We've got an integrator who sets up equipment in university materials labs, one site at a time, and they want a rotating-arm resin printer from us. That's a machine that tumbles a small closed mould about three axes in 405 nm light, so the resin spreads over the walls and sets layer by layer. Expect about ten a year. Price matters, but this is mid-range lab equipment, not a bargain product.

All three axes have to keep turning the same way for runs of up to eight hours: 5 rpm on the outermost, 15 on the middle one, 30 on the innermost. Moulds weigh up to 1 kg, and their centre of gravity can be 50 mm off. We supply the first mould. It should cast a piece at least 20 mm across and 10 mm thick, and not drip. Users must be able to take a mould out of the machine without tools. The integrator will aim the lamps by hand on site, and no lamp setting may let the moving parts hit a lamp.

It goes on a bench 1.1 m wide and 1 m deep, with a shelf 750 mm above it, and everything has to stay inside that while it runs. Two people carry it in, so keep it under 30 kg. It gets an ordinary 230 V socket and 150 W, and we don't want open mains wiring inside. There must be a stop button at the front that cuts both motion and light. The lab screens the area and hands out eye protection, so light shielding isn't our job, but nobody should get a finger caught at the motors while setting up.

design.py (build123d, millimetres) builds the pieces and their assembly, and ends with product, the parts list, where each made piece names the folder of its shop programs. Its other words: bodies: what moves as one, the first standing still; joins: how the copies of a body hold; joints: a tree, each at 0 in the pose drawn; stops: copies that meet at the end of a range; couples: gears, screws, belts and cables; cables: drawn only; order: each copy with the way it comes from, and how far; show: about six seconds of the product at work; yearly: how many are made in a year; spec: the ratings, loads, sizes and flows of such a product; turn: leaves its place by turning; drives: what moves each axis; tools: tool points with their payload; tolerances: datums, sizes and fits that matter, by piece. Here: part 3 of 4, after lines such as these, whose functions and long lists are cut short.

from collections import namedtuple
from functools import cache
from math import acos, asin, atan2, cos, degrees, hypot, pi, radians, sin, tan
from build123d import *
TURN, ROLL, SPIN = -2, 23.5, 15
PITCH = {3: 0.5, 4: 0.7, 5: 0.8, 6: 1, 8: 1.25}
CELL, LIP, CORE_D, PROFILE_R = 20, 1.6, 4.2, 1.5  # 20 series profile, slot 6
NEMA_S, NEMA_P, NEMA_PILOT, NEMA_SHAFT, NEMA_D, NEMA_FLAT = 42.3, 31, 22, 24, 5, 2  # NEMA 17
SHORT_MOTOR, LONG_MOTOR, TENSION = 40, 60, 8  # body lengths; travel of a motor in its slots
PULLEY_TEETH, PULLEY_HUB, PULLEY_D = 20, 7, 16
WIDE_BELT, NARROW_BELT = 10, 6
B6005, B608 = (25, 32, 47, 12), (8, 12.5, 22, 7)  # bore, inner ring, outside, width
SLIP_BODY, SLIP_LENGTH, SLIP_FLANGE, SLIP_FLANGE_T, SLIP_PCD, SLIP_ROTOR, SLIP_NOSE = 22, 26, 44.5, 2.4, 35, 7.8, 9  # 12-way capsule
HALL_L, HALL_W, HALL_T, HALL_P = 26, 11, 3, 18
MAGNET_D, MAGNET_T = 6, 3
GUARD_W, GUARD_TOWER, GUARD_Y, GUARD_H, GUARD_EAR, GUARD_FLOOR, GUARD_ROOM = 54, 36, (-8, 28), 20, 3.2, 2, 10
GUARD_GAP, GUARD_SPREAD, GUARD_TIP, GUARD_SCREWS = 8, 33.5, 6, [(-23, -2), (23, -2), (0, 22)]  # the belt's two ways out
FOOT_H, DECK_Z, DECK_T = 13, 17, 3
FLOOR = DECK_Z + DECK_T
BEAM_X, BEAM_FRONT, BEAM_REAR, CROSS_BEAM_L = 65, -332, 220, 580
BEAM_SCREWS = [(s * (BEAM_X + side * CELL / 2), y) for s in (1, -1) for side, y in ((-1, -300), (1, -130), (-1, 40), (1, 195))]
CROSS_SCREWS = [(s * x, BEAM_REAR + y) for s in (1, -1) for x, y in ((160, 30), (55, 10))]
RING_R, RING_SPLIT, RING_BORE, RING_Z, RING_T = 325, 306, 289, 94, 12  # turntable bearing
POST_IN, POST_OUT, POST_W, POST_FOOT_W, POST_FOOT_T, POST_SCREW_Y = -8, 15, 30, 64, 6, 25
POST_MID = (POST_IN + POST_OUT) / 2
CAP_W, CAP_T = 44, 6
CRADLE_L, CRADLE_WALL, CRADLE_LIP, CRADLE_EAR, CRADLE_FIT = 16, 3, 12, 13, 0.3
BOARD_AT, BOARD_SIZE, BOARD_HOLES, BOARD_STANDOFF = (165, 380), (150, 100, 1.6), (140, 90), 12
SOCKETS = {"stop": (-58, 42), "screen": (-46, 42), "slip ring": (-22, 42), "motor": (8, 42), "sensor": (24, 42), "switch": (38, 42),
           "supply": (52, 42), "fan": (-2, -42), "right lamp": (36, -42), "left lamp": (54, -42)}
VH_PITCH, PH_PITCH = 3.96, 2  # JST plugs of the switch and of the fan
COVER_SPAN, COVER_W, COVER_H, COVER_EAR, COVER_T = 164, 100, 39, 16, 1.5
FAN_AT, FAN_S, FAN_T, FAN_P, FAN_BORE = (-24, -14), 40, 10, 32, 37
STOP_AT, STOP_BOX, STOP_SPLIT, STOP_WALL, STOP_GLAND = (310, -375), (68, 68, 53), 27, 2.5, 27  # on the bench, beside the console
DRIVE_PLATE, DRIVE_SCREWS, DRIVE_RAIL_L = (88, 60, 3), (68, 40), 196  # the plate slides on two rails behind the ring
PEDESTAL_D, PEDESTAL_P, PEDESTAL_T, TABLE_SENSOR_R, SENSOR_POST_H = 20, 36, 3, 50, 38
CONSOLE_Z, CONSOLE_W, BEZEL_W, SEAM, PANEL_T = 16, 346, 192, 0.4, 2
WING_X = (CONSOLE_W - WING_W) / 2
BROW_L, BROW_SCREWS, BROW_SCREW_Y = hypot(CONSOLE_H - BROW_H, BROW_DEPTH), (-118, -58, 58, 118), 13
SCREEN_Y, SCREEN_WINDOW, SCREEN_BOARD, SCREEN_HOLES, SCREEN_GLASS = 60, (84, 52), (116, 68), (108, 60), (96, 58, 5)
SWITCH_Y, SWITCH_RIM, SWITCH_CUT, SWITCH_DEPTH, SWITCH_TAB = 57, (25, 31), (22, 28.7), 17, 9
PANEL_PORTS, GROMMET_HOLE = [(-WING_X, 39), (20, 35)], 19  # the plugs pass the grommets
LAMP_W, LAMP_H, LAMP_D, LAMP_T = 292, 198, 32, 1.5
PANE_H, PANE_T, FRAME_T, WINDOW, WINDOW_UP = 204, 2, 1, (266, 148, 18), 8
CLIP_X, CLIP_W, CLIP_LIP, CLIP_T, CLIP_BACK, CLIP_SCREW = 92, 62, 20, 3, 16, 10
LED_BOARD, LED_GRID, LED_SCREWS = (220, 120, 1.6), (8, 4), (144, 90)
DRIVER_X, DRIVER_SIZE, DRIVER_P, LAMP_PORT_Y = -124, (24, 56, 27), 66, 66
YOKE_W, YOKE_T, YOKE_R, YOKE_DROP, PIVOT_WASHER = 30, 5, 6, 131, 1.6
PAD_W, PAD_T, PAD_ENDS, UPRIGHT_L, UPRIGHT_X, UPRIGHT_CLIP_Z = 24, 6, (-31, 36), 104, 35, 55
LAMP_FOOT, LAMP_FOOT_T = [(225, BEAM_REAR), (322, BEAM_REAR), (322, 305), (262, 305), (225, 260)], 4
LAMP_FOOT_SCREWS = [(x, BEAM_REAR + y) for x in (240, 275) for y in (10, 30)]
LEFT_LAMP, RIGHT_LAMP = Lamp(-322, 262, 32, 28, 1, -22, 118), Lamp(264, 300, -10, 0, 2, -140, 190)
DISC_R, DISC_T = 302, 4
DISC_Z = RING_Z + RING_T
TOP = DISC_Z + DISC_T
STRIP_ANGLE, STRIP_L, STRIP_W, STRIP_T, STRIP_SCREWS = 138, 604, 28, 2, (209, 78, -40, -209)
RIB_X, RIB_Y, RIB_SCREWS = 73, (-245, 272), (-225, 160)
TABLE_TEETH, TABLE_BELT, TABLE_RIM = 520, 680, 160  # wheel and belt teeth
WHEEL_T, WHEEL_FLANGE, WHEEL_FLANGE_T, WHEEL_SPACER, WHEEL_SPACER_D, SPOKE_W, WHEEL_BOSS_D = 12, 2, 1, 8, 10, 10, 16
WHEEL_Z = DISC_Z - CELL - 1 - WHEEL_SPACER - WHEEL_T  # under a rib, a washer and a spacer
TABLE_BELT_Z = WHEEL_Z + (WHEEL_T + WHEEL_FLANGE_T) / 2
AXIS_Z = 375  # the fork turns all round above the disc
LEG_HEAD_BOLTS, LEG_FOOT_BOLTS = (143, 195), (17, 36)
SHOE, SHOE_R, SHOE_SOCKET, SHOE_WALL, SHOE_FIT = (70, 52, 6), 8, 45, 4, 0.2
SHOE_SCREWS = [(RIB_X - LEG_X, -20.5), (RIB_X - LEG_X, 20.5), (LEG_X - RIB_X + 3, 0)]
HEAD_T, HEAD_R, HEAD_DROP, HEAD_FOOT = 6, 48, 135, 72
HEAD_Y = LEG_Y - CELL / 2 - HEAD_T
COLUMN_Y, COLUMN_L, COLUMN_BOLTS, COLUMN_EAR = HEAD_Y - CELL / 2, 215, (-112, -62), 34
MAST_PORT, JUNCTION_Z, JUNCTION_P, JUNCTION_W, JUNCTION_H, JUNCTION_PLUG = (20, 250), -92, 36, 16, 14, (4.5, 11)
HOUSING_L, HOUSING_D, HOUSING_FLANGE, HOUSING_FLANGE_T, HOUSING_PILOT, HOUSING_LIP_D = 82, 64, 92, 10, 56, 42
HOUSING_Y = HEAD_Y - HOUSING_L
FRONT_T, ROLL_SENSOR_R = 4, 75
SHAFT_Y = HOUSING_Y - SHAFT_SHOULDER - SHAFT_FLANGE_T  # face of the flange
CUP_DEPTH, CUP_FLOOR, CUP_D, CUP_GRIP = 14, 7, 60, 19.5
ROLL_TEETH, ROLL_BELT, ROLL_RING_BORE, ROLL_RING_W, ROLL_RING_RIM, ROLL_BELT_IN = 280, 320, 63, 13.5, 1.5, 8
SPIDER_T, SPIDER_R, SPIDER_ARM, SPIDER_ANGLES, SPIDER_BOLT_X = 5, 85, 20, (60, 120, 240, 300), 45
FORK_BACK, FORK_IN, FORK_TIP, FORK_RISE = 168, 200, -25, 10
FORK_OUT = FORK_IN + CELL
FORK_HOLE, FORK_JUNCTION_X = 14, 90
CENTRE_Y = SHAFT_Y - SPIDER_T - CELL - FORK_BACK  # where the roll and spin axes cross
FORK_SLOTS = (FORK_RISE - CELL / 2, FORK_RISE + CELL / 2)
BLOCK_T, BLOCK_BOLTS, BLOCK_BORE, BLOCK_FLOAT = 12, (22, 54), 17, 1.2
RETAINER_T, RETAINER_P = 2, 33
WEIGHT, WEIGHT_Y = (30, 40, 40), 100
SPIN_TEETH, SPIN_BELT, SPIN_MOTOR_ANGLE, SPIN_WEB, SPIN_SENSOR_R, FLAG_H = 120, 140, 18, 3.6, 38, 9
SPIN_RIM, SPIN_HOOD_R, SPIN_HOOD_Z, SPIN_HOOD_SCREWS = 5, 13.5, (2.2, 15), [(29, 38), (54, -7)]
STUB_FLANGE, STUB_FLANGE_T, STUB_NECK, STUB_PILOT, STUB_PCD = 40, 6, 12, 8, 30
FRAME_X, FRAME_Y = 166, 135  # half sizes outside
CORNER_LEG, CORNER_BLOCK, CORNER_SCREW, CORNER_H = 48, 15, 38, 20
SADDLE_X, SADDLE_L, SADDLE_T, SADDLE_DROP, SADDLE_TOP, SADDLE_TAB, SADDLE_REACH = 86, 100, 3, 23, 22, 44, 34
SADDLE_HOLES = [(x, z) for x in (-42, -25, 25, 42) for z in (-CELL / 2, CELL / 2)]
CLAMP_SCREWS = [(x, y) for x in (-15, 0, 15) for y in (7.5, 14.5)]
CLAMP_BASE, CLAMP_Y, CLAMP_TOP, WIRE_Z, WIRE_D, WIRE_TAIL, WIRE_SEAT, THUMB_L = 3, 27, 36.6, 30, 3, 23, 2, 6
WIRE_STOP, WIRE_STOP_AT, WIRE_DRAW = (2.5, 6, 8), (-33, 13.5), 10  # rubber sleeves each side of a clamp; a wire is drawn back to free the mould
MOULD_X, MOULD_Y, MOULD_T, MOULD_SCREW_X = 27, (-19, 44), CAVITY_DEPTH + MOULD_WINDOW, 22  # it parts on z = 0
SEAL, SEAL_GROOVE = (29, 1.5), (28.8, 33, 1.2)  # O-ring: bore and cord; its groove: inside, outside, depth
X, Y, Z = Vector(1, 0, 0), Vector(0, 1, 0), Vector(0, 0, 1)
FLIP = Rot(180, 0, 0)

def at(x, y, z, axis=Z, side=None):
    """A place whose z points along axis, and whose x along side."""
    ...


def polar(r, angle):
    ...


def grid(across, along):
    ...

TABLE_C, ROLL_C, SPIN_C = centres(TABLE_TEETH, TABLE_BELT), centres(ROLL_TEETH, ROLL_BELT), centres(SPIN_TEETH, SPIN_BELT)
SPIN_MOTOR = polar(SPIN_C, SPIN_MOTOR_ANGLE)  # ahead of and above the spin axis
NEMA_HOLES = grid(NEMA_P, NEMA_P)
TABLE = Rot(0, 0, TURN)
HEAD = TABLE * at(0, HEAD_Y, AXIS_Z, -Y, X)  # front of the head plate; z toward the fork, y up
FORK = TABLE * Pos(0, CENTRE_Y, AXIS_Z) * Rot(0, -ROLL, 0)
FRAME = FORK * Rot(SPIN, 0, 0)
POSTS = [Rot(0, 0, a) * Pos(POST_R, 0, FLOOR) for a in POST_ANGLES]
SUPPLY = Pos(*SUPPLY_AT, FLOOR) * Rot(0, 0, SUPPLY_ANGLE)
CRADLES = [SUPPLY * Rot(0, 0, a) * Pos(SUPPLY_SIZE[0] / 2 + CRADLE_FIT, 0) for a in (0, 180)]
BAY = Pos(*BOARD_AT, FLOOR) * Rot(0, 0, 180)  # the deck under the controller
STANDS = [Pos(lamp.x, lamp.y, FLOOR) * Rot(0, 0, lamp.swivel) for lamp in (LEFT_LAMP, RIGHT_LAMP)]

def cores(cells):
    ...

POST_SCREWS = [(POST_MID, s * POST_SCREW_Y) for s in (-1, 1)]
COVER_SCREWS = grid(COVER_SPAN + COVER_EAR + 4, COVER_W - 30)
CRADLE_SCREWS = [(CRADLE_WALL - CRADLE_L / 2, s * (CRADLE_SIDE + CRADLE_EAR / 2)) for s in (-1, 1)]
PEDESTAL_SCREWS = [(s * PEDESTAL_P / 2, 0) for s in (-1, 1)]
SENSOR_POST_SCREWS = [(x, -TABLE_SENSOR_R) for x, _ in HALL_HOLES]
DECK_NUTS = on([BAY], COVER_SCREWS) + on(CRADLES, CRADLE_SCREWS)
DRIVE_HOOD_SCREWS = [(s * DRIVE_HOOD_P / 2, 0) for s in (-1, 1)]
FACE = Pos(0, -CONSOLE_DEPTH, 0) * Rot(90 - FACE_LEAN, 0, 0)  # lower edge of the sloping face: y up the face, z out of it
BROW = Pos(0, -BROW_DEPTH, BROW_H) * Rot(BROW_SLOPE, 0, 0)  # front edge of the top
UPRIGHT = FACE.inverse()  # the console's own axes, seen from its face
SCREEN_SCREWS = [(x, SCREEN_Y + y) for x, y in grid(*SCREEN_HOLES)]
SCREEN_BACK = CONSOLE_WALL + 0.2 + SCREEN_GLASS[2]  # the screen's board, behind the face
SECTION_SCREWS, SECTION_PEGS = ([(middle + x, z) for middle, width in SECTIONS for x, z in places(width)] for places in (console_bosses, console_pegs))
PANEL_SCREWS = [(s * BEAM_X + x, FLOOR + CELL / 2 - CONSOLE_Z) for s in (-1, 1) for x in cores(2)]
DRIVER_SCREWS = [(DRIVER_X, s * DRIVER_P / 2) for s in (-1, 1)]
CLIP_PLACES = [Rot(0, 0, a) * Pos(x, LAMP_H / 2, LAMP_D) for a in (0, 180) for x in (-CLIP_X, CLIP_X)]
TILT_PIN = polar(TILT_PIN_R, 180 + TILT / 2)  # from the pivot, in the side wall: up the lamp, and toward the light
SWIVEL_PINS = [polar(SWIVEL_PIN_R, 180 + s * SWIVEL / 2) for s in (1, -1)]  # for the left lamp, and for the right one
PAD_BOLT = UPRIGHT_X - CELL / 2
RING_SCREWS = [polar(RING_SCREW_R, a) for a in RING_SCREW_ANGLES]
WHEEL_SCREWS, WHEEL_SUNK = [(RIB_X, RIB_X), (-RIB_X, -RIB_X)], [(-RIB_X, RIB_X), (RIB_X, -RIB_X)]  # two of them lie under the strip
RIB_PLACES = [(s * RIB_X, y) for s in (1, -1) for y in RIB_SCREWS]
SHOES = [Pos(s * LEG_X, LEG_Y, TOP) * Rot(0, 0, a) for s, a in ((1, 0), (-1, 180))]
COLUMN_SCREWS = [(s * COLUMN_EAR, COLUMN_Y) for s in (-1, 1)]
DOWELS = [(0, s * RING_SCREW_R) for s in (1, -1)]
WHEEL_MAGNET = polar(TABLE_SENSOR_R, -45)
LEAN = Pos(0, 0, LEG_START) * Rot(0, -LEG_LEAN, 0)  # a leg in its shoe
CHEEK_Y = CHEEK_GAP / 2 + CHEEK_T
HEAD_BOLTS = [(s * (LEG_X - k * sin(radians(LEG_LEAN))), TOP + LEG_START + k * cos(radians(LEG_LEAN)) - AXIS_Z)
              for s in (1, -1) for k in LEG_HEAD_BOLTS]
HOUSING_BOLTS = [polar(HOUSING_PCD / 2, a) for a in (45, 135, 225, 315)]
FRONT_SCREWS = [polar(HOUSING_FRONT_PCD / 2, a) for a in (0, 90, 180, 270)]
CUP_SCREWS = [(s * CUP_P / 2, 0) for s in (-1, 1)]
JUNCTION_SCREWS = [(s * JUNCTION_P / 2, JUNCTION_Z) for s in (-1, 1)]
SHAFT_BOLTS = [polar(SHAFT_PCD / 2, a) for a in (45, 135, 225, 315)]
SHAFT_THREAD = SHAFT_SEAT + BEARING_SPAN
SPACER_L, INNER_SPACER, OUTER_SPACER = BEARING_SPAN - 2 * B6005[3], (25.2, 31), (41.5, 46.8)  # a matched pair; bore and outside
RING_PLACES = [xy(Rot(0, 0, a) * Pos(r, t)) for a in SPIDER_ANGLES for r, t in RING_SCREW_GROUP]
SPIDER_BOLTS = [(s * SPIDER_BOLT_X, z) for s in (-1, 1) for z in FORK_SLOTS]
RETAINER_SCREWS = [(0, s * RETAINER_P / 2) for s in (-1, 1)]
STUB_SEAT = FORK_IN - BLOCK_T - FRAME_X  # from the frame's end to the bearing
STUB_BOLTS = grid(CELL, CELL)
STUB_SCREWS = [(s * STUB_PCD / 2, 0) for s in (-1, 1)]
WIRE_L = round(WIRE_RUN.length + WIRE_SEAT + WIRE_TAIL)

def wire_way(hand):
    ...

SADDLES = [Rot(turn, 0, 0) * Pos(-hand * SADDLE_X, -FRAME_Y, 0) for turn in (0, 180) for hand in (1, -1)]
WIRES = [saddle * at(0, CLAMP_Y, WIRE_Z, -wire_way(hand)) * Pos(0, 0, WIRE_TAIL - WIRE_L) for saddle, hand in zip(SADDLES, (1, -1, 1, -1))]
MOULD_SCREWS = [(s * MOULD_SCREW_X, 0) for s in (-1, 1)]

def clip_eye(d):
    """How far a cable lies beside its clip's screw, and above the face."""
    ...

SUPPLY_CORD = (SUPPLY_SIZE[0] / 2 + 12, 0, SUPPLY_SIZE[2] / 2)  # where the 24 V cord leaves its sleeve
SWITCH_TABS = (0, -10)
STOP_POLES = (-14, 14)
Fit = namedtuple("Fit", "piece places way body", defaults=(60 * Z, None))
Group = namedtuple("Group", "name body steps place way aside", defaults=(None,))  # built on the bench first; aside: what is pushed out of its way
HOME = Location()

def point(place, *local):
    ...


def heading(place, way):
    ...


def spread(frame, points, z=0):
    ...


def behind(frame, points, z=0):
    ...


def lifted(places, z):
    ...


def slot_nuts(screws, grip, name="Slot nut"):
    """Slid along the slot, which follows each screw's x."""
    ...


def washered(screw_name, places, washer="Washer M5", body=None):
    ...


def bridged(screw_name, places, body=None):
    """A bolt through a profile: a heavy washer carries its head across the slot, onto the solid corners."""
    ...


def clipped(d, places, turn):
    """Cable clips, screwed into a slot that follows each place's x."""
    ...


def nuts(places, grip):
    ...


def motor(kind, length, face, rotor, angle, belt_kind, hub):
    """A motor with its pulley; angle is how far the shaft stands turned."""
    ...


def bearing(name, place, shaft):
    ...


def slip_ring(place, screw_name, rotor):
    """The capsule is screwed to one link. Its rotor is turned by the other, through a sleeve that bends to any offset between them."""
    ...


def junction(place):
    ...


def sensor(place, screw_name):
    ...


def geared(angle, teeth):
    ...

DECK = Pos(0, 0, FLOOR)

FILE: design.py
FEET = [post * Pos(POST_MID, 0, 0) * Rot(0, 0, 30) for post in POSTS]
POST_SEATS = lifted(POSTS, RING_Z - FLOOR)
POST_BOLTS = [place for post in POSTS for place in spread(post, POST_SCREWS, POST_FOOT_T)]
BEAM_PLACES = [place * Rot(0, 0, 90) for place in behind(DECK, BEAM_SCREWS, -DECK_T)] + behind(DECK, CROSS_SCREWS, -DECK_T)
LAMP_FOOT_BOLTS = behind(DECK, [(s * x, y) for s in (1, -1) for x, y in LAMP_FOOT_SCREWS], -DECK_T - LAMP_FOOT_T)
BEAM_TOP, BEAM_MID, CLIP_SLOT_Y = FLOOR + CELL, FLOOR + CELL / 2, BEAM_REAR + 1.5 * CELL
SUPPLY_LANE, SWITCH_LANE, SLIP_LANE, SENSOR_LANE, SCREEN_LANE, STOP_LANE = 205, 175, 150, 125, 105, 85  # where the cables turn toward the beams
BOARD = BAY * Pos(0, 0, BOARD_STANDOFF - DECK_T)
FAN = BAY * Pos(*FAN_AT, COVER_H)
RAIL_X, RAIL_TOP = DRIVE_SCREWS[0] / 2, BEAM_TOP + CELL
RAIL_FOOT_BOLTS = [Pos(s * RAIL_X, BEAM_REAR + CELL + y, RAIL_TOP) for s in (-1, 1) for y in cores(2)]
TABLE_MOTOR = Pos(0, TABLE_C, RAIL_TOP)
DRIVE_TOP = TABLE_MOTOR * Pos(0, 0, DRIVE_PLATE[2])
DRIVE_BOLTS = [place * Rot(0, 0, 90) for place in spread(DRIVE_TOP, grid(*DRIVE_SCREWS))]
FRONT_LEADS = {"slip ring": (4, 187), "screen": (4, 211), "stop": (5, 235)}  # diameter, and where it crosses the cross beam


def across_beams(d, lane, sides):
    """Clips on the right-hand slots of the beams' tops, for a cable that runs along x."""
    return clipped(d, [at(s * BEAM_X + CELL / 2, lane - clip_eye(d)[0], BEAM_TOP, Z, -Y) for s in sides], 0)


BASE_STEPS = [
    Fit("Deck", lifted([DECK], -DECK_T)),
    Fit("Standoff M3x12", spread(BAY, grid(*BOARD_HOLES), -DECK_T), -30 * Z),
    Fit("Clinch nut M4", behind(DECK, DECK_NUTS, -DECK_T) + spread(DECK, PEDESTAL_SCREWS)),
    Fit("Base beam", [at(s * BEAM_X, BEAM_FRONT, BEAM_MID, Y, X) for s in (1, -1)], -60 * Y),
    slot_nuts(BEAM_PLACES[:len(BEAM_SCREWS)], DECK_T),
    Fit("Cross beam", [at(-CROSS_BEAM_L / 2, BEAM_REAR + CELL, BEAM_MID, X, Y)], 60 * Y),
    slot_nuts(BEAM_PLACES[len(BEAM_SCREWS):] + lifted(LAMP_FOOT_BOLTS, -LAMP_FOOT_T), DECK_T),
    Fit("Button screw M5x8", BEAM_PLACES),
    Fit("Left lamp foot", lifted([DECK], -DECK_T - LAMP_FOOT_T), -60 * Z),
    Fit("Right lamp foot", lifted([DECK], -DECK_T - LAMP_FOOT_T), -60 * Z),
    Fit("Button screw M5x12", LAMP_FOOT_BOLTS),
    *across_beams(6, SUPPLY_LANE, (1, -1)),
    *across_beams(6, SWITCH_LANE, (1, -1)),
    *clipped(6, [at(-BEAM_X - CELL, y, BEAM_MID, -X, -Y) for y in (55, -250)], -90),
    *clipped(4, [at(BEAM_X - CELL / 2, SLIP_LANE - clip_eye(4)[0], BEAM_TOP, Z, -Y)], 0),
    *clipped(3, [at(BEAM_X - CELL / 2, 0, BEAM_TOP, Z, -Y)], 90),
    *clipped(4, [at(BEAM_X + CELL / 2, y, BEAM_TOP, Z, -Y) for y in (55, -200)], 90),
    *clipped(5, [at(BEAM_X + CELL, y, BEAM_MID, X, -Y) for y in (35, -120)], 90),
    *clipped(5, [Pos(x, CLIP_SLOT_Y, BEAM_TOP) for x in (-230, -135)], 90),
    slot_nuts(RAIL_FOOT_BOLTS, CELL),
    Fit("Drive rail", [at(s * RAIL_X, BEAM_REAR, BEAM_TOP + CELL / 2, Y, X) for s in (1, -1)], -60 * Y),
    *washered("Button screw M5x25", RAIL_FOOT_BOLTS, "Large washer M5"),
    *[fit for d, x in FRONT_LEADS.values() for fit in clipped(d, [Pos(x + clip_eye(d)[0], CLIP_SLOT_Y, BEAM_TOP)], 0)],
    *clipped(5, [at(-RAIL_X - CELL / 2, TABLE_C - 40, BEAM_TOP + CELL / 2, -X, Y)], -90),
    slot_nuts(DRIVE_BOLTS, DRIVE_PLATE[2]),
    Group("turntable drive", "base", [
        *motor("Short", SHORT_MOTOR, TABLE_MOTOR, "turn rotor", geared(TURN, TABLE_TEETH) + 90, "Wide", Pos(0, 0, NEMA_SHAFT + 1) * FLIP),
        Fit("Drive plate", [TABLE_MOTOR]), Fit("Countersunk screw M3x6", spread(DRIVE_TOP, NEMA_HOLES))], HOME, 100 * Z),
    Fit("Power supply", [SUPPLY]),
    Fit("Supply cradle", CRADLES),
    Fit("Button screw M4x8", [place for cradle in CRADLES for place in spread(cradle, CRADLE_SCREWS, CRADLE_WALL)]),
    Fit("Controller board", [BOARD]),
    Fit("Button screw M3x6", spread(BOARD, grid(*BOARD_HOLES), BOARD_SIZE[2])),
    Group("cover", "base", [Fit("Controller cover", [BAY]), [Fit("Fan frame", [FAN]), Fit("Fan rotor", [FAN])],
                            Fit("Button screw M3x16", spread(FAN, grid(FAN_P, FAN_P), FAN_T)),
                            Fit("Nut M3", behind(FAN, grid(FAN_P, FAN_P), -COVER_T), 20 * Z)], HOME, 100 * Z),
    Fit("Button screw M4x8", spread(BAY, COVER_SCREWS, COVER_T)),
    Fit("Sensor post", spread(DECK, [(0, -TABLE_SENSOR_R)])),
    Fit("Tapping screw 4.2x13", behind(DECK, SENSOR_POST_SCREWS, -DECK_T)),
    *sensor(DECK * Pos(0, -TABLE_SENSOR_R, SENSOR_POST_H), "Tapping screw 2.9x9.5"),
]

# ---------------------------------------------------------------- console
PANEL = at(0, BEAM_FRONT, CONSOLE_Z, -Y, X)
CONSOLE = Pos(0, BEAM_FRONT - PANEL_T, CONSOLE_Z)
BEZEL, LEFT_WING, RIGHT_WING = [Pos(x, 0) * CONSOLE * FACE for x in (0, -WING_X, WING_X)]
SCREEN = BEZEL * Pos(0, SCREEN_Y, -SCREEN_BACK - 1.6)
SWITCH = LEFT_WING * Pos(0, SWITCH_Y)
FORWARD = (UPRIGHT * Pos(0, -100)).position - UPRIGHT.position  # off the back panel, in a section's own axes
STOP = Pos(*STOP_AT)
BUTTON = STOP * Pos(0, 0, STOP_BOX[2])

CONSOLE_STEPS = [
    Fit("Console back", [PANEL]),
    Fit("Button screw M5x12", spread(PANEL, PANEL_SCREWS, PANEL_T)),
    Fit("Console grommet", spread(PANEL, PANEL_PORTS, PANEL_T), 20 * Z),
    Group("bezel", "base", [Fit("Console bezel", [BEZEL]), Fit("Insert M3x4", behind(BEZEL, SCREEN_SCREWS, -SCREEN_BACK)),
                            [Fit("Screen board", [SCREEN], -80 * Z), Fit("Screen glass", [SCREEN])],
                            Fit("Button screw M3x6", behind(SCREEN, grid(*SCREEN_HOLES)))], HOME, -100 * Y),
    Fit("Left wing", [LEFT_WING], FORWARD),
    Fit("Right wing", [RIGHT_WING], FORWARD),
    Fit("Tapping screw 4.2x13", behind(PANEL, SECTION_SCREWS)),
    [Fit("Switch housing", [SWITCH]), Fit("Switch rocker", [SWITCH])],
    Fit("Console top", [CONSOLE * BROW]),
    Fit("Tapping screw 2.9x9.5", spread(CONSOLE * BROW, [(x, BROW_SCREW_Y) for x in BROW_SCREWS], PANEL_T)),
]

RING_STEPS = [
    Fit("Nut M8", FEET),
    Fit("Rim post", POSTS, 100 * Z),
    Fit("Insert M5x7", POST_SEATS),
    *washered("Button screw M5x16", POST_BOLTS),
    nuts(POST_BOLTS, POST_FOOT_T + DECK_T),
    Fit("Thin nut M8", lifted(FEET, FOOT_H - FLOOR), -30 * Z),
    Fit("Levelling foot", lifted(FEET, FOOT_H - FLOOR), -60 * Z),
    [Fit("Outer ring", [Pos(0, 0, RING_Z)], 100 * Z), Fit("Inner ring", [TABLE * Pos(0, 0, RING_Z)], body="turntable")],
    Fit("Post cap", lifted(POST_SEATS, RING_T)),
    Fit("Button screw M5x25", lifted(POST_SEATS, RING_T + CAP_T)),
    Fit("Dowel 5x16", spread(TABLE, DOWELS, RING_Z), body="turntable"),
]

# ---------------------------------------------------------------- turntable and mast
DISC = TABLE * Pos(0, 0, TOP)
STRIP = DISC * Rot(0, 0, STRIP_ANGLE)
STRIP_BOLTS = spread(STRIP, [(s, 0) for s in STRIP_SCREWS], STRIP_T)
RIB_SUNK = [place * Rot(0, 0, 90) for place in spread(DISC, RIB_PLACES)]
SHOE_RIB_BOLTS = [TABLE * shoe * Pos(x, y, SHOE[2]) * Rot(0, 0, a) for shoe, a in zip(SHOES, (90, -90)) for x, y in SHOE_SCREWS[:2]]
SHOE_OUTER_BOLTS = [TABLE * shoe * Pos(*SHOE_SCREWS[2], SHOE[2]) for shoe in SHOES] + spread(DISC, COLUMN_SCREWS, SHOE[2])
LEGS = [TABLE * shoe * LEAN for shoe in SHOES]
LEG_BOLTS = [leg * at(0, s * CHEEK_Y, z, s * Y) for leg, s in zip(LEGS, (-1, 1)) for z in LEG_FOOT_BOLTS]
WHEEL = TABLE * Pos(0, 0, WHEEL_Z)
WHEEL_PILLARS = spread(WHEEL, WHEEL_SCREWS + WHEEL_SUNK, WHEEL_T)
RIB_CLIP_Y = 165
COLUMN = DISC * Pos(0, COLUMN_Y)
JUNCTION = HEAD * Pos(0, JUNCTION_Z, -HEAD_T) * FLIP

TABLE_STEPS = [
    Fit("Disc", lifted([DISC], -DISC_T)),
    Fit("Disc rib", [TABLE * at(s * RIB_X, RIB_Y[0], DISC_Z - CELL / 2, Y, X) for s in (1, -1)], 60 * Y),
    slot_nuts(RIB_SUNK + lifted(SHOE_RIB_BOLTS, -SHOE[2]), DISC_T),
    Fit("Countersunk screw M5x8", RIB_SUNK),
    *clipped(4, [TABLE * at(RIB_X - CELL / 2, RIB_CLIP_Y, DISC_Z - CELL / 2, -X, Y)], -90),
    Fit("Large washer M5", lifted(WHEEL_PILLARS, WHEEL_SPACER), -20 * Z),
    Fit("Wheel spacer", WHEEL_PILLARS, -20 * Z),
    Group("turntable wheel", "turntable", [
        Fit("Turntable wheel", [WHEEL]), Fit("Magnet", spread(WHEEL, [WHEEL_MAGNET]), -20 * Z), Fit("Wheel hub", lifted([WHEEL], WHEEL_T)),
        *slip_ring(WHEEL * FLIP, "Tapping screw 2.9x22", "base")], HOME, -80 * Z),
    *washered("Button screw M5x45", spread(DISC, WHEEL_SCREWS), "Large washer M5"),
    Fit("Countersunk screw M5x45", spread(DISC, WHEEL_SUNK)),
    Fit("Cross strip", [STRIP]),
    *washered("Button screw M5x16", STRIP_BOLTS, "Fender washer M5"),
    nuts([place * Rot(0, 0, 90 - STRIP_ANGLE) for place in STRIP_BOLTS], STRIP_T + DISC_T),
    Fit("Disc grommet", spread(DISC, [MAST_PORT]), 20 * Z),
    Fit("Leg shoe", [TABLE * shoe for shoe in SHOES]),
    Fit("Column shoe", [COLUMN]),
    Fit("Shoe sleeve", spread(DISC, COLUMN_SCREWS)),
    *washered("Button screw M5x16", SHOE_RIB_BOLTS),
    *washered("Button screw M5x20", SHOE_OUTER_BOLTS),
    nuts(SHOE_OUTER_BOLTS, SHOE[2] + DISC_T),
    Fit("Mast leg", LEGS[:1], 80 * Z),
    Fit("Mast leg", LEGS[1:], 80 * Z),
    Fit("Button screw M5x40", LEG_BOLTS),
    nuts(LEG_BOLTS, 2 * CHEEK_Y),
    Fit("Mast column", [COLUMN], 80 * Z),
    Fit("Button screw M5x16", behind(COLUMN, [(0, 0)], -DISC_T)),
    Fit("Head plate", lifted([HEAD], -HEAD_T), 160 * Y),
    *bridged("Button screw M5x30", behind(HEAD, HEAD_BOLTS, -HEAD_T - CELL) + spread(HEAD, [(0, z) for z in COLUMN_BOLTS], CELL)),
    *junction(JUNCTION),
]

# ---------------------------------------------------------------- roll axis and fork
FRONT = HEAD * Pos(0, 0, HOUSING_L)
ROLL_MOTOR = FRONT * Pos(0, -ROLL_C)
HUB = HEAD * Pos(0, 0, HEAD_Y - SHAFT_Y) * Rot(0, 0, ROLL)
REAR_BEARING = HUB * Pos(0, 0, -SHAFT_THREAD)

CUP = HEAD * Pos(0, 0, -HEAD_T) * FLIP
ROLL_SLIP = CUP * Pos(0, 0, CUP_DEPTH) * Rot(0, 180, 0)
ROLL_BELT_AT = HEAD * Pos(0, 0, HEAD_Y - SHAFT_Y - ROLL_BELT_IN - WIDE_BELT / 2) * Rot(0, 0, -90)
WEIGHT_AT = FORK * at(-FORK_OUT, WEIGHT_Y, FORK_RISE, -X, Z)
WEIGHT_BOLTS = [place * Rot(0, 0, -90) for place in spread(WEIGHT_AT, [(x, 0) for x in cores(2)], WEIGHT[0])]

ROLL_GUARD = ROLL_MOTOR * Pos(0, 0, FRONT_T)
FORK_JUNCTION = FORK * at(FORK_JUNCTION_X, FORK_BACK, FORK_SLOTS[1], -Y, X)


def fork_clips(*xs):
    return clipped(3, [FORK * at(x, FORK_BACK, FORK_SLOTS[1], -Y, X) for x in xs], -90)


ROLL_STEPS = [
    Group("roll spindle", "turntable", [  # built standing on the bench, where a press and a hook spanner have room
        Fit("Roll housing", [HEAD]),
        bearing("Roll bearing", REAR_BEARING, "fork"),
        Fit("Outer spacer", lifted([REAR_BEARING], B6005[3]), 100 * Z),
        Fit("Inner spacer", lifted([REAR_BEARING], B6005[3]), 100 * Z, "fork"),
        bearing("Roll bearing", REAR_BEARING * Pos(0, 0, B6005[3] + SPACER_L), "fork"),
        Group("roll drive", "turntable", [
            *motor("Long", LONG_MOTOR, ROLL_MOTOR, "roll rotor", geared(ROLL, ROLL_TEETH), "Wide", Pos(0, 0, FRONT_T + 0.5)),
            Fit("Roll motor plate", [FRONT]), Fit("Button screw M3x8", spread(ROLL_MOTOR, NEMA_HOLES, FRONT_T)),
            Fit("Pulley guard", [ROLL_GUARD]), Fit("Button screw M3x6", spread(ROLL_GUARD, GUARD_SCREWS, GUARD_EAR)),
            *sensor(FRONT * Pos(0, -ROLL_SENSOR_R, FRONT_T), "Button screw M3x6")], HEAD, 100 * Z),
        Fit("Button screw M4x12, thread lock", spread(FRONT, FRONT_SCREWS, FRONT_T)),
        Fit("Roll shaft", [HUB], 140 * Z, "fork"),
        Fit("Lock nut", [REAR_BEARING * FLIP], body="fork")], HEAD, 100 * Z),
    Fit("Cap screw M5x16", spread(HEAD, HOUSING_BOLTS, HOUSING_FLANGE_T), 120 * Z),
    Group("slip ring cup", "turntable", [Fit("Slip ring cup", [CUP]), *slip_ring(ROLL_SLIP, "Tapping screw 2.9x9.5", "fork")], CUP, 60 * Z),
    Fit("Button screw M4x25", spread(CUP, CUP_SCREWS, CUP_GRIP)),
    Group("roll wheel", "fork", [Fit("Roll ring", [HUB]), Fit("Magnet", [HUB * Pos(0, -ROLL_SENSOR_R, -ROLL_RING_W)], -20 * Z), Fit("Spider", [HUB]),
                                 Fit("Button screw M3x10, thread lock", spread(HUB, RING_PLACES, SPIDER_T))], HUB, 60 * Z),
    Fit("Countersunk screw M5x12, thread lock", spread(HUB, SHAFT_BOLTS, SPIDER_T), body="fork"),
    Fit("Roll belt", [ROLL_BELT_AT], None),
    Group("fork", "fork", [
        Fit("Fork beam", [FORK * at(-FORK_OUT, FORK_BACK + CELL / 2, FORK_RISE, X, Z)]),
        Fit("Fork grommet", lifted([HUB], SPIDER_T + CELL), 40 * Z),
        *fork_clips(-150, -80),
        slot_nuts(spread(FORK_JUNCTION, [(x, 0) for x, _ in JUNCTION_SCREWS]), 0, "Slot nut M3"), *junction(FORK_JUNCTION),
        *fork_clips(150),
        Fit("Fork arm", [FORK * at(s * (FORK_IN + CELL / 2), FORK_TIP, FORK_RISE, Y, Z) for s in (1, -1)], -60 * Z),
        *bridged("Button screw M5x30", [FORK * at(s * (FORK_IN + CELL / 2), FORK_BACK + CELL, z, Y) for s in (1, -1) for z in FORK_SLOTS]),
        *clipped(3, [FORK * at(x, y, FORK_SLOTS[0], X, -Y) for x, y in ((FORK_OUT, 100), (-FORK_IN, 120))], 90),
        slot_nuts(WEIGHT_BOLTS, WEIGHT[0]), Fit("Counterweight", [WEIGHT_AT]), Fit("Countersunk screw M5x35", WEIGHT_BOLTS)], HUB, 60 * Z),
    *bridged("Button screw M5x30, nylon patch", spread(HUB, SPIDER_BOLTS, SPIDER_T + CELL), "fork"),
]

# ---------------------------------------------------------------- inner frame and spin axis
HALVES = [FRAME, FRAME * Rot(0, 0, 180)]
STUBS = [FRAME * at(s * FRAME_X, 0, 0, s * X, Y) for s in (1, -1)]
CORNERS = [FRAME * Pos(sx * (FRAME_X - CELL), sy * (FRAME_Y - CELL), CORNER_H / 2) * Rot(0, 0, 90 * k)
           for k, (sx, sy) in enumerate(((-1, -1), (1, -1), (1, 1), (-1, 1)))]
CORNER_BOLTS = [(corner * at(CORNER_SCREW, CORNER_BLOCK, 0, Y, -X), corner * at(CORNER_BLOCK, CORNER_SCREW, 0, X, -Y)) for corner in CORNERS]
RAIL_BOLTS, END_BOLTS = [[pair[(k + side) % 2] for k, pair in enumerate(CORNER_BOLTS)] for side in (0, 1)]
HOLDERS = [FRAME * saddle for saddle in SADDLES]
SADDLE_BOLTS = [holder * at(x, -SADDLE_T, z, -Y, X) for holder in HOLDERS for x, z in SADDLE_HOLES]
CLAMP_TOPS = [holder * Pos(0, CLAMP_Y, CLAMP_TOP) for holder in HOLDERS]
WIRE_SLOPE = asin(-wire_way(1).Z)
THUMB_Z = WIRE_Z + WIRE_D / 2 / cos(WIRE_SLOPE) + THUMB_L  # the screw's point on the wire
DRIVE_SIDE, IDLE_SIDE = FORK * at(FORK_IN - BLOCK_T, 0, 0, -X, -Y), FORK * at(BLOCK_T - FORK_IN, 0, 0, X, Y)
SPIN_DRIVE = DRIVE_SIDE * Pos(*SPIN_MOTOR, -BLOCK_T) * Rot(0, 0, -90)
SPIN_IN_BELT = -SPIN - SPIN_MOTOR_ANGLE  # how far the spin wheel stands turned from the line to its motor
SPIN_SHAFT_ANGLE = geared(SPIN_IN_BELT, SPIN_TEETH) + SPIN_MOTOR_ANGLE + 90
SPIN_BELT_Z = STUB_SEAT - STUB_FLANGE_T - SPIN_WEB - NARROW_BELT - 0.5
SPIN_BELT_AT = DRIVE_SIDE * Pos(0, 0, SPIN_BELT_Z) * Rot(0, 0, SPIN_MOTOR_ANGLE)
SPIN_PULLEY = Pos(0, 0, BLOCK_T + SPIN_BELT_Z - PULLEY_HUB - 1.5)
SPIN_SENSOR = IDLE_SIDE * Pos(SPIN_SENSOR_R, 0) * Rot(0, 0, 90)
HOLDER_WIRES = [FRAME * wire for wire in WIRES]
WIRES_DRAWN = {copy: heading(wire, WIRE_DRAW * Z) for k, wire in enumerate(HOLDER_WIRES, 1)
               for copy in (f"Holder wire-{k}", f"Wire stop-{k}", f"Wire stop-{k + len(WIRES)}")}

FRAME_STEPS = [
    Fit("Frame rail", [half * at(CELL - FRAME_X, FRAME_Y - CELL / 2, 0, X, Z) for half in HALVES], 60 * X),
    slot_nuts(SADDLE_BOLTS, SADDLE_T),
    slot_nuts(RAIL_BOLTS, CORNER_BLOCK),
    Fit("Frame end", [half * at(FRAME_X - CELL / 2, -FRAME_Y, 0, Y, Z) for half in HALVES], 60 * Y),
    slot_nuts(END_BOLTS, CORNER_BLOCK),
    *bridged("Button screw M5x30", [place for stub in STUBS for place in spread(stub, grid(2 * FRAME_Y - CELL, CELL))]),
    Fit("Corner bracket", CORNERS),
    Fit("Button screw M5x20", RAIL_BOLTS + END_BOLTS, 24 * Z),
    Fit("Stub shaft", STUBS),
    *bridged("Button screw M5x30, nylon patch", [place for stub in STUBS for place in behind(stub, STUB_BOLTS, -CELL)]),
    Fit("Spin wheel", lifted(STUBS[:1], STUB_FLANGE_T)),
    Group("home flag", "frame", [Fit("Home flag", lifted(STUBS[1:], STUB_FLANGE_T)),
                                 Fit("Magnet", spread(STUBS[1], [(SPIN_SENSOR_R, 0)], STUB_FLANGE_T + FLAG_H - MAGNET_T))], STUBS[1], 60 * Z),
    Fit("Button screw M4x8, nylon patch", [place for stub in STUBS for place in spread(stub, STUB_SCREWS, STUB_FLANGE_T + SPIN_WEB)]),
    Fit("Saddle", HOLDERS, -60 * Y),
    Fit("Button screw M5x8, thread lock", SADDLE_BOLTS),
    Fit("Wire clamp", HOLDERS),
    Fit("Insert M3x4", CLAMP_TOPS),
    Fit("Button screw M3x6", [place for holder in HOLDERS for place in spread(holder, CLAMP_SCREWS, SADDLE_TOP + SADDLE_T + CLAMP_BASE)]),
    Fit("Holder wire", HOLDER_WIRES, 140 * Z),
    Fit("Wire stop", lifted(HOLDER_WIRES, WIRE_L - WIRE_TAIL + WIRE_STOP_AT[0]), -75 * Z),
    Fit("Wire stop", lifted(HOLDER_WIRES, WIRE_L - WIRE_TAIL + WIRE_STOP_AT[1]), 20 * Z),
    Group("mould", "frame", [Fit("Mould bottom", [FRAME]), Fit("Mould seal", lifted([FRAME], SEAL[1] / 2 - SEAL_GROOVE[2]), 20 * Z),
                             Fit("Mould top", [FRAME], 30 * Z), Fit("Insert M3x4", spread(FRAME, MOULD_SCREWS, MOULD_T), 20 * Z),
                             Fit("Button screw M3x16", behind(FRAME, MOULD_SCREWS, -MOULD_T))], FRAME, 100 * Z, WIRES_DRAWN),
    Fit("Thumb screw", lifted(CLAMP_TOPS, THUMB_Z - CLAMP_TOP), 20 * Z),
    Group("drive block", "fork", [
        Fit("Drive block", [DRIVE_SIDE]), bearing("Spin bearing", DRIVE_SIDE * Pos(0, 0, -B608[3]), "frame"),
        Fit("Bearing retainer", [DRIVE_SIDE]), Fit("Button screw M3x8", spread(DRIVE_SIDE, RETAINER_SCREWS, RETAINER_T)),
        Group("spin motor", "fork", motor("Short", SHORT_MOTOR, SPIN_DRIVE, "spin rotor", SPIN_SHAFT_ANGLE, "Narrow", SPIN_PULLEY),
              SPIN_DRIVE, -60 * Z),
        Fit("Button screw M3x16", spread(SPIN_DRIVE, NEMA_HOLES, BLOCK_T))], STUBS[0], 60 * Z),
    Fit("Spin belt", [SPIN_BELT_AT], None, "fork"),
    Fit("Spin belt guard", [DRIVE_SIDE], [2 * Z, Vector(polar(60, SPIN_MOTOR_ANGLE))], "fork"),
    Fit("Tapping screw 2.9x19", behind(DRIVE_SIDE, SPIN_HOOD_SCREWS, -BLOCK_T), body="fork"),
    Group("idle block", "fork", [Fit("Idle block", [IDLE_SIDE]), bearing("Spin bearing", IDLE_SIDE * Pos(0, 0, -B608[3]), "frame"),
                                 *sensor(SPIN_SENSOR, "Button screw M3x8")], STUBS[1], 60 * Z),
    *washered("Button screw M4x8, nylon patch", lifted(STUBS, STUB_SEAT + B608[3]), "Large washer M4"),
]


# ---------------------------------------------------------------- lamps
def yoke_place(lamp, stand):
    return stand * Pos(0, 0, UPRIGHT_L + lamp.cells * CELL + PAD_T)


def lamp_place(lamp, stand):
    return yoke_place(lamp, stand) * Pos(0, 0, YOKE_DROP) * Rot(90 - lamp.tilt, 0, 0) * Pos(0, 0, -LAMP_D / 2)


def lamp_steps(side, lamp, stand, pin):
    yoke, back = yoke_place(lamp, stand), lamp_place(lamp, stand)
    upright, arm = [(UPRIGHT_X + x, 0) for x in cores(2)], lamp.cells * CELL
    pivots = [back * at(s * LAMP_W / 2, 0, LAMP_D / 2, s * X) for s in (1, -1)]
    tilt_pin = back * at(LAMP_W / 2, TILT_PIN[0], LAMP_D / 2 + TILT_PIN[1], X)
    clips, body = [back * clip for clip in CLIP_PLACES], f"{side.lower()} lamp"
    return [
        Fit("Lamp upright", [stand * Pos(UPRIGHT_X, 0)]),
        Fit("Button screw M5x20", behind(stand, upright, -DECK_T - LAMP_FOOT_T)),
        *(clipped(5, [stand * at(upright[1][0], CELL / 2, UPRIGHT_CLIP_Z, Y, Z)], 90) if lamp is RIGHT_LAMP else []),
        Fit(f"{side} lamp arm", [stand * at(lamp.start, 0, UPRIGHT_L + arm / 2, X, Z)], 60 * X),
        *bridged(f"Button screw M5x{arm + 10}", spread(stand, upright[1:], UPRIGHT_L + arm)),
        slot_nuts([yoke * Rot(0, 0, 180)], PAD_T, "Long slot nut"),
        Fit("Swivel pad", lifted([yoke], -PAD_T)),
        Fit(f"Countersunk screw M5x{arm + 20}", spread(yoke, [(PAD_BOLT, 0)]), 100 * Z),
        Fit("Cap screw M4x5, thread lock", spread(yoke, [pin])),
        Fit("Lamp yoke", [yoke], body=f"{side.lower()} yoke"),
        Fit("Swivel knob", lifted([yoke], YOKE_T)),
        Group(body, body, [
            Fit("Lamp housing", [back]),
            Fit("Clinch nut M6", [pivot * FLIP for pivot in lifted(pivots, -LAMP_T)]),
            Fit("Clinch nut M4", [tilt_pin * Pos(0, 0, -LAMP_T) * FLIP]),
            Fit("Strain relief", behind(back, [(DRIVER_X, LAMP_PORT_Y)]), 40 * Z),
            Fit("Heat sink", [back], -60 * Z),
            Fit("LED board", lifted([back], LAMP_T)),
            Fit("Button screw M3x8", spread(back, grid(*LED_SCREWS), LAMP_T + LED_BOARD[2])),
            Fit("LED driver", spread(back, [(DRIVER_X, 0)], LAMP_T)),
            Fit("Button screw M3x8", behind(back, DRIVER_SCREWS)),
            Fit("Nut M3", spread(back, DRIVER_SCREWS, LAMP_T + 2)),
            Fit("Diffuser", lifted([back], LAMP_D)),
            Fit("Lamp frame", lifted([back], LAMP_D + PANE_T)),
            Fit("Lamp clip", clips, 40 * Y),
            Fit("Tapping screw 2.9x9.5", [clip * at(0, CLIP_T, -CLIP_SCREW, Y) for clip in clips])], HOME, 200 * Z),
        Fit("Washer M6", pivots, 40 * X, body),
        Fit("Cap screw M6x12", lifted(pivots, PIVOT_WASHER + YOKE_T), 20 * Z, body),
        Fit("Cap screw M4x5, thread lock", [tilt_pin], 20 * Z, body),
    ]


STEPS = [
    *BASE_STEPS, *CONSOLE_STEPS, *RING_STEPS,
    Group("turntable", "turntable", TABLE_STEPS + ROLL_STEPS, HOME, 150 * Z),
    *washered("Button screw M5x12", spread(DISC, RING_SCREWS), "Large washer M5", "turntable"),
    Fit("Slip ring pedestal", lifted([DECK], -DECK_T), -40 * Z),
    Fit("Button screw M4x8", behind(DECK, PEDESTAL_SCREWS, -DECK_T - PEDESTAL_T)),
    Fit("Turntable belt", [Pos(0, 0, TABLE_BELT_Z - WIDE_BELT / 2) * Rot(0, 0, 90)], None),
    Fit("Button screw M5x8, thread lock", DRIVE_BOLTS),  # tightened with the plate drawn back and the belt taut
    Fit("Turntable belt guard", [DRIVE_TOP * Rot(0, 0, 180)], 30 * Z),
    Fit("Button screw M3x6", spread(DRIVE_TOP, DRIVE_HOOD_SCREWS, GUARD_EAR)),
    Group("inner frame", "frame", FRAME_STEPS, FORK, -400 * Y),
    *bridged("Button screw M5x30", [FORK * at(s * FORK_OUT, y, z, s * X) for s in (1, -1) for y in BLOCK_BOLTS for z in FORK_SLOTS], "fork"),
    *lamp_steps("Left", LEFT_LAMP, STANDS[0], SWIVEL_PINS[0]),
    *lamp_steps("Right", RIGHT_LAMP, STANDS[1], SWIVEL_PINS[1]),
    [Fit("Stop box", [STOP]), Fit("Stop box lid", [STOP]), *[Fit(f"Stop button {part}", [BUTTON]) for part in ("body", "head", "contacts")]],
]
PLACES, BODIES = {}, {"base": []}


def move(place, way):
    if way is None:
        return {"in_place": "threaded"}
    if isinstance(way, list):
        return {"path": [heading(place, leg) for leg in way]}
    return {"from": heading(place, way.normalized()), "travel": round(way.length)}


def plan(steps, body):
    """Numbers the copies, gives each to its body, and returns the order of assembly."""
    order = []
    for step in steps:
        if isinstance(step, Group):
            order += [{"group": step.name, "steps": plan(step.steps, step.body)},
                      {"put": ["@" + step.name], **move(step.place, step.way), **({"aside": step.aside} if step.aside else {})}]
            continue
        fits, puts = step if isinstance(step, list) else [step], {}
        for fit in fits:
            for lead, place in zip(fits[0].places, fit.places):
                PLACES.setdefault(fit.piece, []).append(place)
                copy, how = f"{fit.piece}-{len(PLACES[fit.piece])}", move(lead, fits[0].way)
                BODIES.setdefault(fit.body or body, []).append(copy)
                puts.setdefault(str(how), {"put": [], **how})["put"].append(copy)
        order += puts.values()
    return order


ORDER = plan(STEPS, "base")


# ================================================================ cables
def cable(body, d, finish, corners, frame=HOME, lamp=None):
    """Straight runs between the corners given, joined by bends of a little over three diameters. lamp: the body of its last four corners."""
    corners = [(frame * Pos(*corner)).position for corner in corners]
    ways = [(b - a).normalized() for a, b in zip(corners, corners[1:])]
    through = [(corners[0], ways[0])]
    for corner, before, after in zip(corners[1:], ways, ways[1:]):
        reach = 3.2 * d * tan(radians(before.get_angle(after)) / 2)
        through += [(corner - before * reach, before), (corner + after * reach, after)]
    through.append((corners[-1], ways[-1]))
    bodies = [body] * (len(through) - 7) + [lamp or body] * 7
    return {"d": d, "finish": finish,
            "through": [[link, [round(v, 2) for v in p], [round(v, 4) for v in way]] for link, (p, way) in zip(bodies, through)]}


def plug(name, rise, along=0):
    """Out of a socket of the controller, and up to where the cable turns."""
    x, y = SOCKETS[name]
    return [point(BOARD, x + along, y, BOARD_SIZE[2]), point(BAY, x + along, y, rise - FLOOR)]


def forward(name, lane, rise):
    """From a front socket, through its clip on the cross beam, to its lane."""
    (d, x), start = FRONT_LEADS[name], plug(name, rise)
    z = BEAM_TOP + clip_eye(d)[1]
    return [*start, (start[0][0], 315, rise), (x, 275, z), (x, lane, z)]


def switch_lead(k):
    """Across both beams and along the left one to a tab of the console's switch: 0 is the way there, 1 the way back."""
    (aside, up), port, side = clip_eye(6), point(PANEL, *PANEL_PORTS[0], 0), (2 * k - 1) * PAIR
    start, x = plug("switch", 47, VH_PITCH * (1 - 2 * k)), side - BEAM_X - CELL - up
    return [*start, (start[0][0], SWITCH_LANE - side, BEAM_TOP + up), (x, SWITCH_LANE - side, BEAM_TOP + up),
            *[(x, y, BEAM_MID + aside) for y in (90, -264)], *[(port[0] + side, y, port[2] - side) for y in (-305, -334)],
            *[point(SWITCH, 0, SWITCH_TABS[k], -SWITCH_DEPTH - SWITCH_TAB - out) for out in (6, 0)]]


def stop_lead(x):
    """Inside the station, from the end of its cord to a terminal."""
    return [point(STOP, *corner, STOP_SPLIT / 2) for corner in ((x / 12, 29), (x / 12, 24), (x, 14), (x, 2))]


def fork_lead(x, *clips):
    """Out of the junction block on the fork's beam, and through the clips along it."""
    (aside, up), side = clip_eye(3), 1 if x > FORK_JUNCTION_X else -1
    return [(x, FORK_PLUG_Y, FORK_SLOTS[1] + PLUG_SEAT), (x, FORK_PLUG_Y, 38), (x + 20 * side, FORK_PLUG_Y, 38),
            *[(x, FORK_BACK - up, FORK_SLOTS[1] + aside) for x in clips]]


def fan_lead(side):
    start, end = plug("fan", 50, PH_PITCH / 2 * side), point(FAN, 1.25 * side, -FAN_S / 2, FAN_T / 2)
    return [*start, (start[0][0], 440 + 1.25 * side, 50), (end[0], 440 + 1.25 * side, end[2]), end]


def led_lead(side):
    """From a lamp's driver to the socket of its LED board."""
    x, y = 8 - LED_BOARD[0] / 2, LED_BOARD[1] / 2 - 11 - 2 * side
    return [(DRIVER_X + 8 + side, DRIVER_SIZE[1] / 2, 20), (DRIVER_X + 8 + side, 39, 20), (x, y, 20), (x, y, LAMP_T + 7)]


def lamp_lead(lamp, stand):
    """Up the back of a lamp, and into its driver."""
    corners = [(DRIVER_X + 22, -70, -14), (DRIVER_X, LAMP_PORT_Y, -26), (DRIVER_X, LAMP_PORT_Y, 25), (DRIVER_X, DRIVER_SIZE[1] / 2, 25)]
    return [point(lamp_place(lamp, stand), *corner) for corner in corners]


BLACK, RED = "black rubber", "red plastic"
PLUG_SEAT = JUNCTION_W / 2 - 1.5
JUNCTION_Y, FORK_PLUG_Y = HEAD_Y + HEAD_T + sum(JUNCTION_PLUG) / 2, FORK_BACK - sum(JUNCTION_PLUG) / 2
JUNCTION_LOW, JUNCTION_HIGH = AXIS_Z + JUNCTION_Z - PLUG_SEAT, AXIS_Z + JUNCTION_Z + PLUG_SEAT
ROLL_SOCKET_Y, ROLL_SOCKET_Z = HOUSING_Y + LONG_MOTOR - 5.5, AXIS_Z - ROLL_C - NEMA_S / 2 - 5
ROLL_SENSOR_Y = HOUSING_Y - FRONT_T - HALL_T / 2
ROTOR_Y = HEAD_Y + HEAD_T + CUP_DEPTH - SLIP_FLANGE_T - SLIP_NOSE - CENTRE_Y
PAIR, ARM_LEAD, SPIN_SENSOR_X = 1.45, clip_eye(3), BLOCK_T - FORK_IN + HALL_T / 2  # PAIR: from the middle of two leads to each
LAMP_LEAD_Y, LAMP_LEAD_Z = CLIP_SLOT_Y - clip_eye(5)[0], BEAM_TOP + clip_eye(5)[1]
RAIL_LEAD_X, RAIL_LEAD_Z = -RAIL_X - CELL / 2 - clip_eye(5)[1], BEAM_TOP + CELL / 2 - clip_eye(5)[0]
UPRIGHT_LEAD = (UPRIGHT_X + CELL / 2 + clip_eye(5)[0], CELL / 2 + clip_eye(5)[1])
SUPPLY_LEAD_Z, SENSOR_Z = BEAM_TOP + clip_eye(6)[1], FLOOR + SENSOR_POST_H + HALL_T / 2
SENSOR_LEAD_X, SENSOR_LEAD_Z = BEAM_X - CELL / 2 - clip_eye(3)[0], BEAM_TOP + clip_eye(3)[1]
BEAM_LEAD_Z, SCREEN_LEAD_X = BEAM_TOP + clip_eye(4)[1], BEAM_X + CELL / 2 - clip_eye(4)[0]
STOP_LEAD_X, STOP_LEAD_Z = BEAM_X + CELL + clip_eye(5)[1], BEAM_MID + clip_eye(5)[0]
RIB_LEAD_X, RIB_LEAD_Z = RIB_X - CELL / 2 - clip_eye(4)[1], DISC_Z - CELL / 2 - clip_eye(4)[0]
SPIN_SOCKET = (FORK_IN + SHORT_MOTOR - 5.5, NEMA_S / 2 + 5 - SPIN_MOTOR[0], SPIN_MOTOR[1])

# Mains ends at the inlet of the sealed, double-insulated supply, which gives 24 V, 8.3 A; nothing else carries more than 27 V.
# 24 V, 4.5 A at most, goes to the controller's 7.5 A fuse, and from there through the console's switch.
# A step-down module gives 5 V, 0.3 A, for the processor, the screen and the three home sensors.
# The fan and the stop circuit have 24 V behind a 0.5 A resettable fuse.
# The stop button opens two switches in series, a relay and a transistor, which feed three DRV8825 drivers (1.5 A a phase) and two
# lamp switches (1.35 A and a 3 A fuse each). The relay closes without current, then the transistor ramps up; the processor reads behind both.
# Turntable motor and sensor: a cable each from the controller.
# Roll motor and sensor: through the lower slip ring (12 ways, 2 A) and the junction block on the mast.
# Spin motor and sensor: through both slip rings, the hollow roll shaft and the junction block on the fork.
# Each lamp: a cable to its constant-current driver, and two leads from there to the LED board.
# Each lead has a JST plug of its own on the controller: supply VH 2, switch VH 3, stop button XH 3, turntable motor XH 4, slip ring XH 12,
# fan PH 2, sensor PH 3, screen PH 4. Only the two lamps share one, XH 2, with the same pins.
# Cables of 3 mm and more have several cores, and their keyed plugs are not drawn
CABLES = [
    cable("base", 6, BLACK, [point(SUPPLY, *SUPPLY_CORD), point(SUPPLY * Pos(12, 0), *SUPPLY_CORD), (-100, SUPPLY_LANE, SUPPLY_LEAD_Z),
                             (plug("supply", 50)[0][0], SUPPLY_LANE, SUPPLY_LEAD_Z), *plug("supply", 51)[::-1]]),
    cable("base", 2.8, RED, switch_lead(0)),
    cable("base", 2.8, RED, switch_lead(1)),
    cable("base", 4, BLACK, [*forward("screen", SCREEN_LANE, 48), *[(SCREEN_LEAD_X, y, BEAM_LEAD_Z) for y in (SCREEN_LANE, -230)],
                             *[point(PANEL, *PANEL_PORTS[1], z) for z in (-42, 10)], *[point(SCREEN, 20, -11, z) for z in (-16, -7)]]),
    cable("base", 4, BLACK, [*forward("slip ring", SLIP_LANE, 48), (0, SLIP_LANE, BEAM_LEAD_Z), (0, 50, FLOOR + 2.1), (0, 0, FLOOR + 2.1),
                             (0, 0, WHEEL_Z - SLIP_FLANGE_T - SLIP_NOSE)]),
    cable("base", 3.5, BLACK, [*plug("motor", 48), (plug("motor", 48)[0][0], 318, 48), (140, 290, 25.5), (0, 290, 25.5),
                               point(TABLE_MOTOR, 0, -NEMA_S / 2 - 5, 5.5 - SHORT_MOTOR)]),
    cable("base", 3, BLACK, [*plug("sensor", 50), (plug("sensor", 50)[0][0], SENSOR_LANE, 50),
                             *[(SENSOR_LEAD_X, y, SENSOR_LEAD_Z) for y in (SENSOR_LANE, -15)],
                             *[(x, -TABLE_SENSOR_R, SENSOR_Z) for x in (34, HALL_L / 2)]]),
    cable("base", 1.4, RED, fan_lead(-1)),
    cable("base", 1.4, BLACK, fan_lead(1)),
    cable("base", 5, BLACK, [*forward("stop", STOP_LANE, 50), *[(STOP_LEAD_X, y, STOP_LEAD_Z) for y in (STOP_LANE, -145)],
                             (190, -170, FLOOR + 2.6), (240, -200, FLOOR + 2.6), (285, -235, 2.6),
                             *[point(STOP, 0, y, STOP_SPLIT / 2) for y in (90, 29)]]),
    *[cable("base", 1.8, RED, stop_lead(x)) for x in STOP_POLES],
    cable("base", 5, BLACK, [*plug("left lamp", 50), (plug("left lamp", 50)[0][0], 455, 50), *[(RAIL_LEAD_X, y, RAIL_LEAD_Z) for y in (455, 315)],
                             (-75, 280, LAMP_LEAD_Z), *[(x, LAMP_LEAD_Y, LAMP_LEAD_Z) for x in (-105, -270)], (-340, 215, 50),
                             point(STANDS[0], -56, -30, 105), point(STANDS[0], -68, -28, 142), *lamp_lead(LEFT_LAMP, STANDS[0])], lamp="left lamp"),
    cable("base", 5, BLACK, [*plug("right lamp", 50), (plug("right lamp", 50)[0][0], 455, 50), (285, 455, 25), (315, 360, FLOOR + 2.6),
                             *[point(STANDS[1], *UPRIGHT_LEAD, z) for z in (2.6, 90)], point(STANDS[1], 0, 70, 95),
                             point(STANDS[1], -80, 70, 130), *lamp_lead(RIGHT_LAMP, STANDS[1])], lamp="right lamp"),
    *[cable(body, 1.8, colour, led_lead(side), lamp_place(lamp, stand))
      for body, lamp, stand in zip(("left lamp", "right lamp"), (LEFT_LAMP, RIGHT_LAMP), STANDS) for side, colour in ((1, RED), (-1, BLACK))],
    cable("turntable", 4, BLACK, [(0, 0, WHEEL_Z + SLIP_LENGTH), *[(0, y, DISC_Z - 2.1) for y in (0, 40)],
                                  *[(RIB_LEAD_X, RIB_CLIP_Y + y, RIB_LEAD_Z) for y in (-25, 25)], (*MAST_PORT, RIB_LEAD_Z), (*MAST_PORT, 140),
                                  (8, JUNCTION_Y, 230), (8, JUNCTION_Y, JUNCTION_LOW)], TABLE),
    cable("turntable", 3.5, BLACK, [(-2, JUNCTION_Y, JUNCTION_LOW), (-2, JUNCTION_Y, 215), (-20, 236, 172),
                                    (-20, 208, 172), (0, ROLL_SOCKET_Y, 180), (0, ROLL_SOCKET_Y, ROLL_SOCKET_Z)], TABLE),
    cable("turntable", 3, BLACK, [(-10, JUNCTION_Y, JUNCTION_LOW), (-10, JUNCTION_Y, 250), (-30, JUNCTION_Y, 228),
                                  (-30, 215, 228), (-40, 165, AXIS_Z - ROLL_SENSOR_R - 10),
                                  (-40, ROLL_SENSOR_Y, AXIS_Z - ROLL_SENSOR_R), (-HALL_L / 2, ROLL_SENSOR_Y, AXIS_Z - ROLL_SENSOR_R)], TABLE),
    cable("turntable", 4, BLACK, [(0, JUNCTION_Y, JUNCTION_HIGH), (0, JUNCTION_Y, 310), (0, 289, 340),
                                  (0, 289, AXIS_Z), (0, HEAD_Y + HEAD_T + CUP_DEPTH + SLIP_LENGTH, AXIS_Z)], TABLE),
    cable("fork", 4, BLACK, [(0, ROTOR_Y, 0), (0, 153, 0), (40, 158, -4), *[(FORK_JUNCTION_X, FORK_PLUG_Y, z) for z in (-4, FORK_SLOTS[1] - PLUG_SEAT)]], FORK),
    cable("fork", 3, BLACK, [*fork_lead(FORK_JUNCTION_X + 6, 136, 170), (188, 152, 35), (228, 140, 35), *[(FORK_OUT + ARM_LEAD[1], y, ARM_LEAD[0]) for y in (118, 86)],
                             (SPIN_SOCKET[0], 60, SPIN_SOCKET[2]), SPIN_SOCKET], FORK),
    cable("fork", 3, BLACK, [*fork_lead(FORK_JUNCTION_X - 6, 20, -170), *[(ARM_LEAD[1] - FORK_IN, y, ARM_LEAD[0]) for y in (142, 106)],
                             *[(SPIN_SENSOR_X, y, z) for y, z in ((80, 26), (SPIN_SENSOR_R, 26), (SPIN_SENSOR_R, HALL_L / 2))]], FORK),
]


# ================================================================ what the pieces are
def thread(d, start, end, male=False, pitch=None):
    return {"male": male, "d": d, "pitch": pitch or PITCH[d], "from": list(start), "to": list(end)}


def bought(name, material, finish, grams, *threads, **more):
    return {"bought": name, "material": material, "finish": finish, "grams": grams, **({"threads": list(threads)} if threads else {}), **more}


def tapped_threads(bores):
    return [thread(b.d, b.at, Vector(b.at) + b.along * b.thread) for b in bores if b.thread]


EXTRUSION, SHEET, PLATE, STEEL = "aluminium 6063-T6", "aluminium 5052-H32", "aluminium 6061-T6", "steel C45"
DARK, BRIGHT, BLACK_PLASTIC, GREY_PLASTIC = "black anodised", "aluminium", "black plastic", "#2c2f36 plastic"
FROSTED = "#e8f0ff translucent plastic"  # clear filament, as it comes off the printer
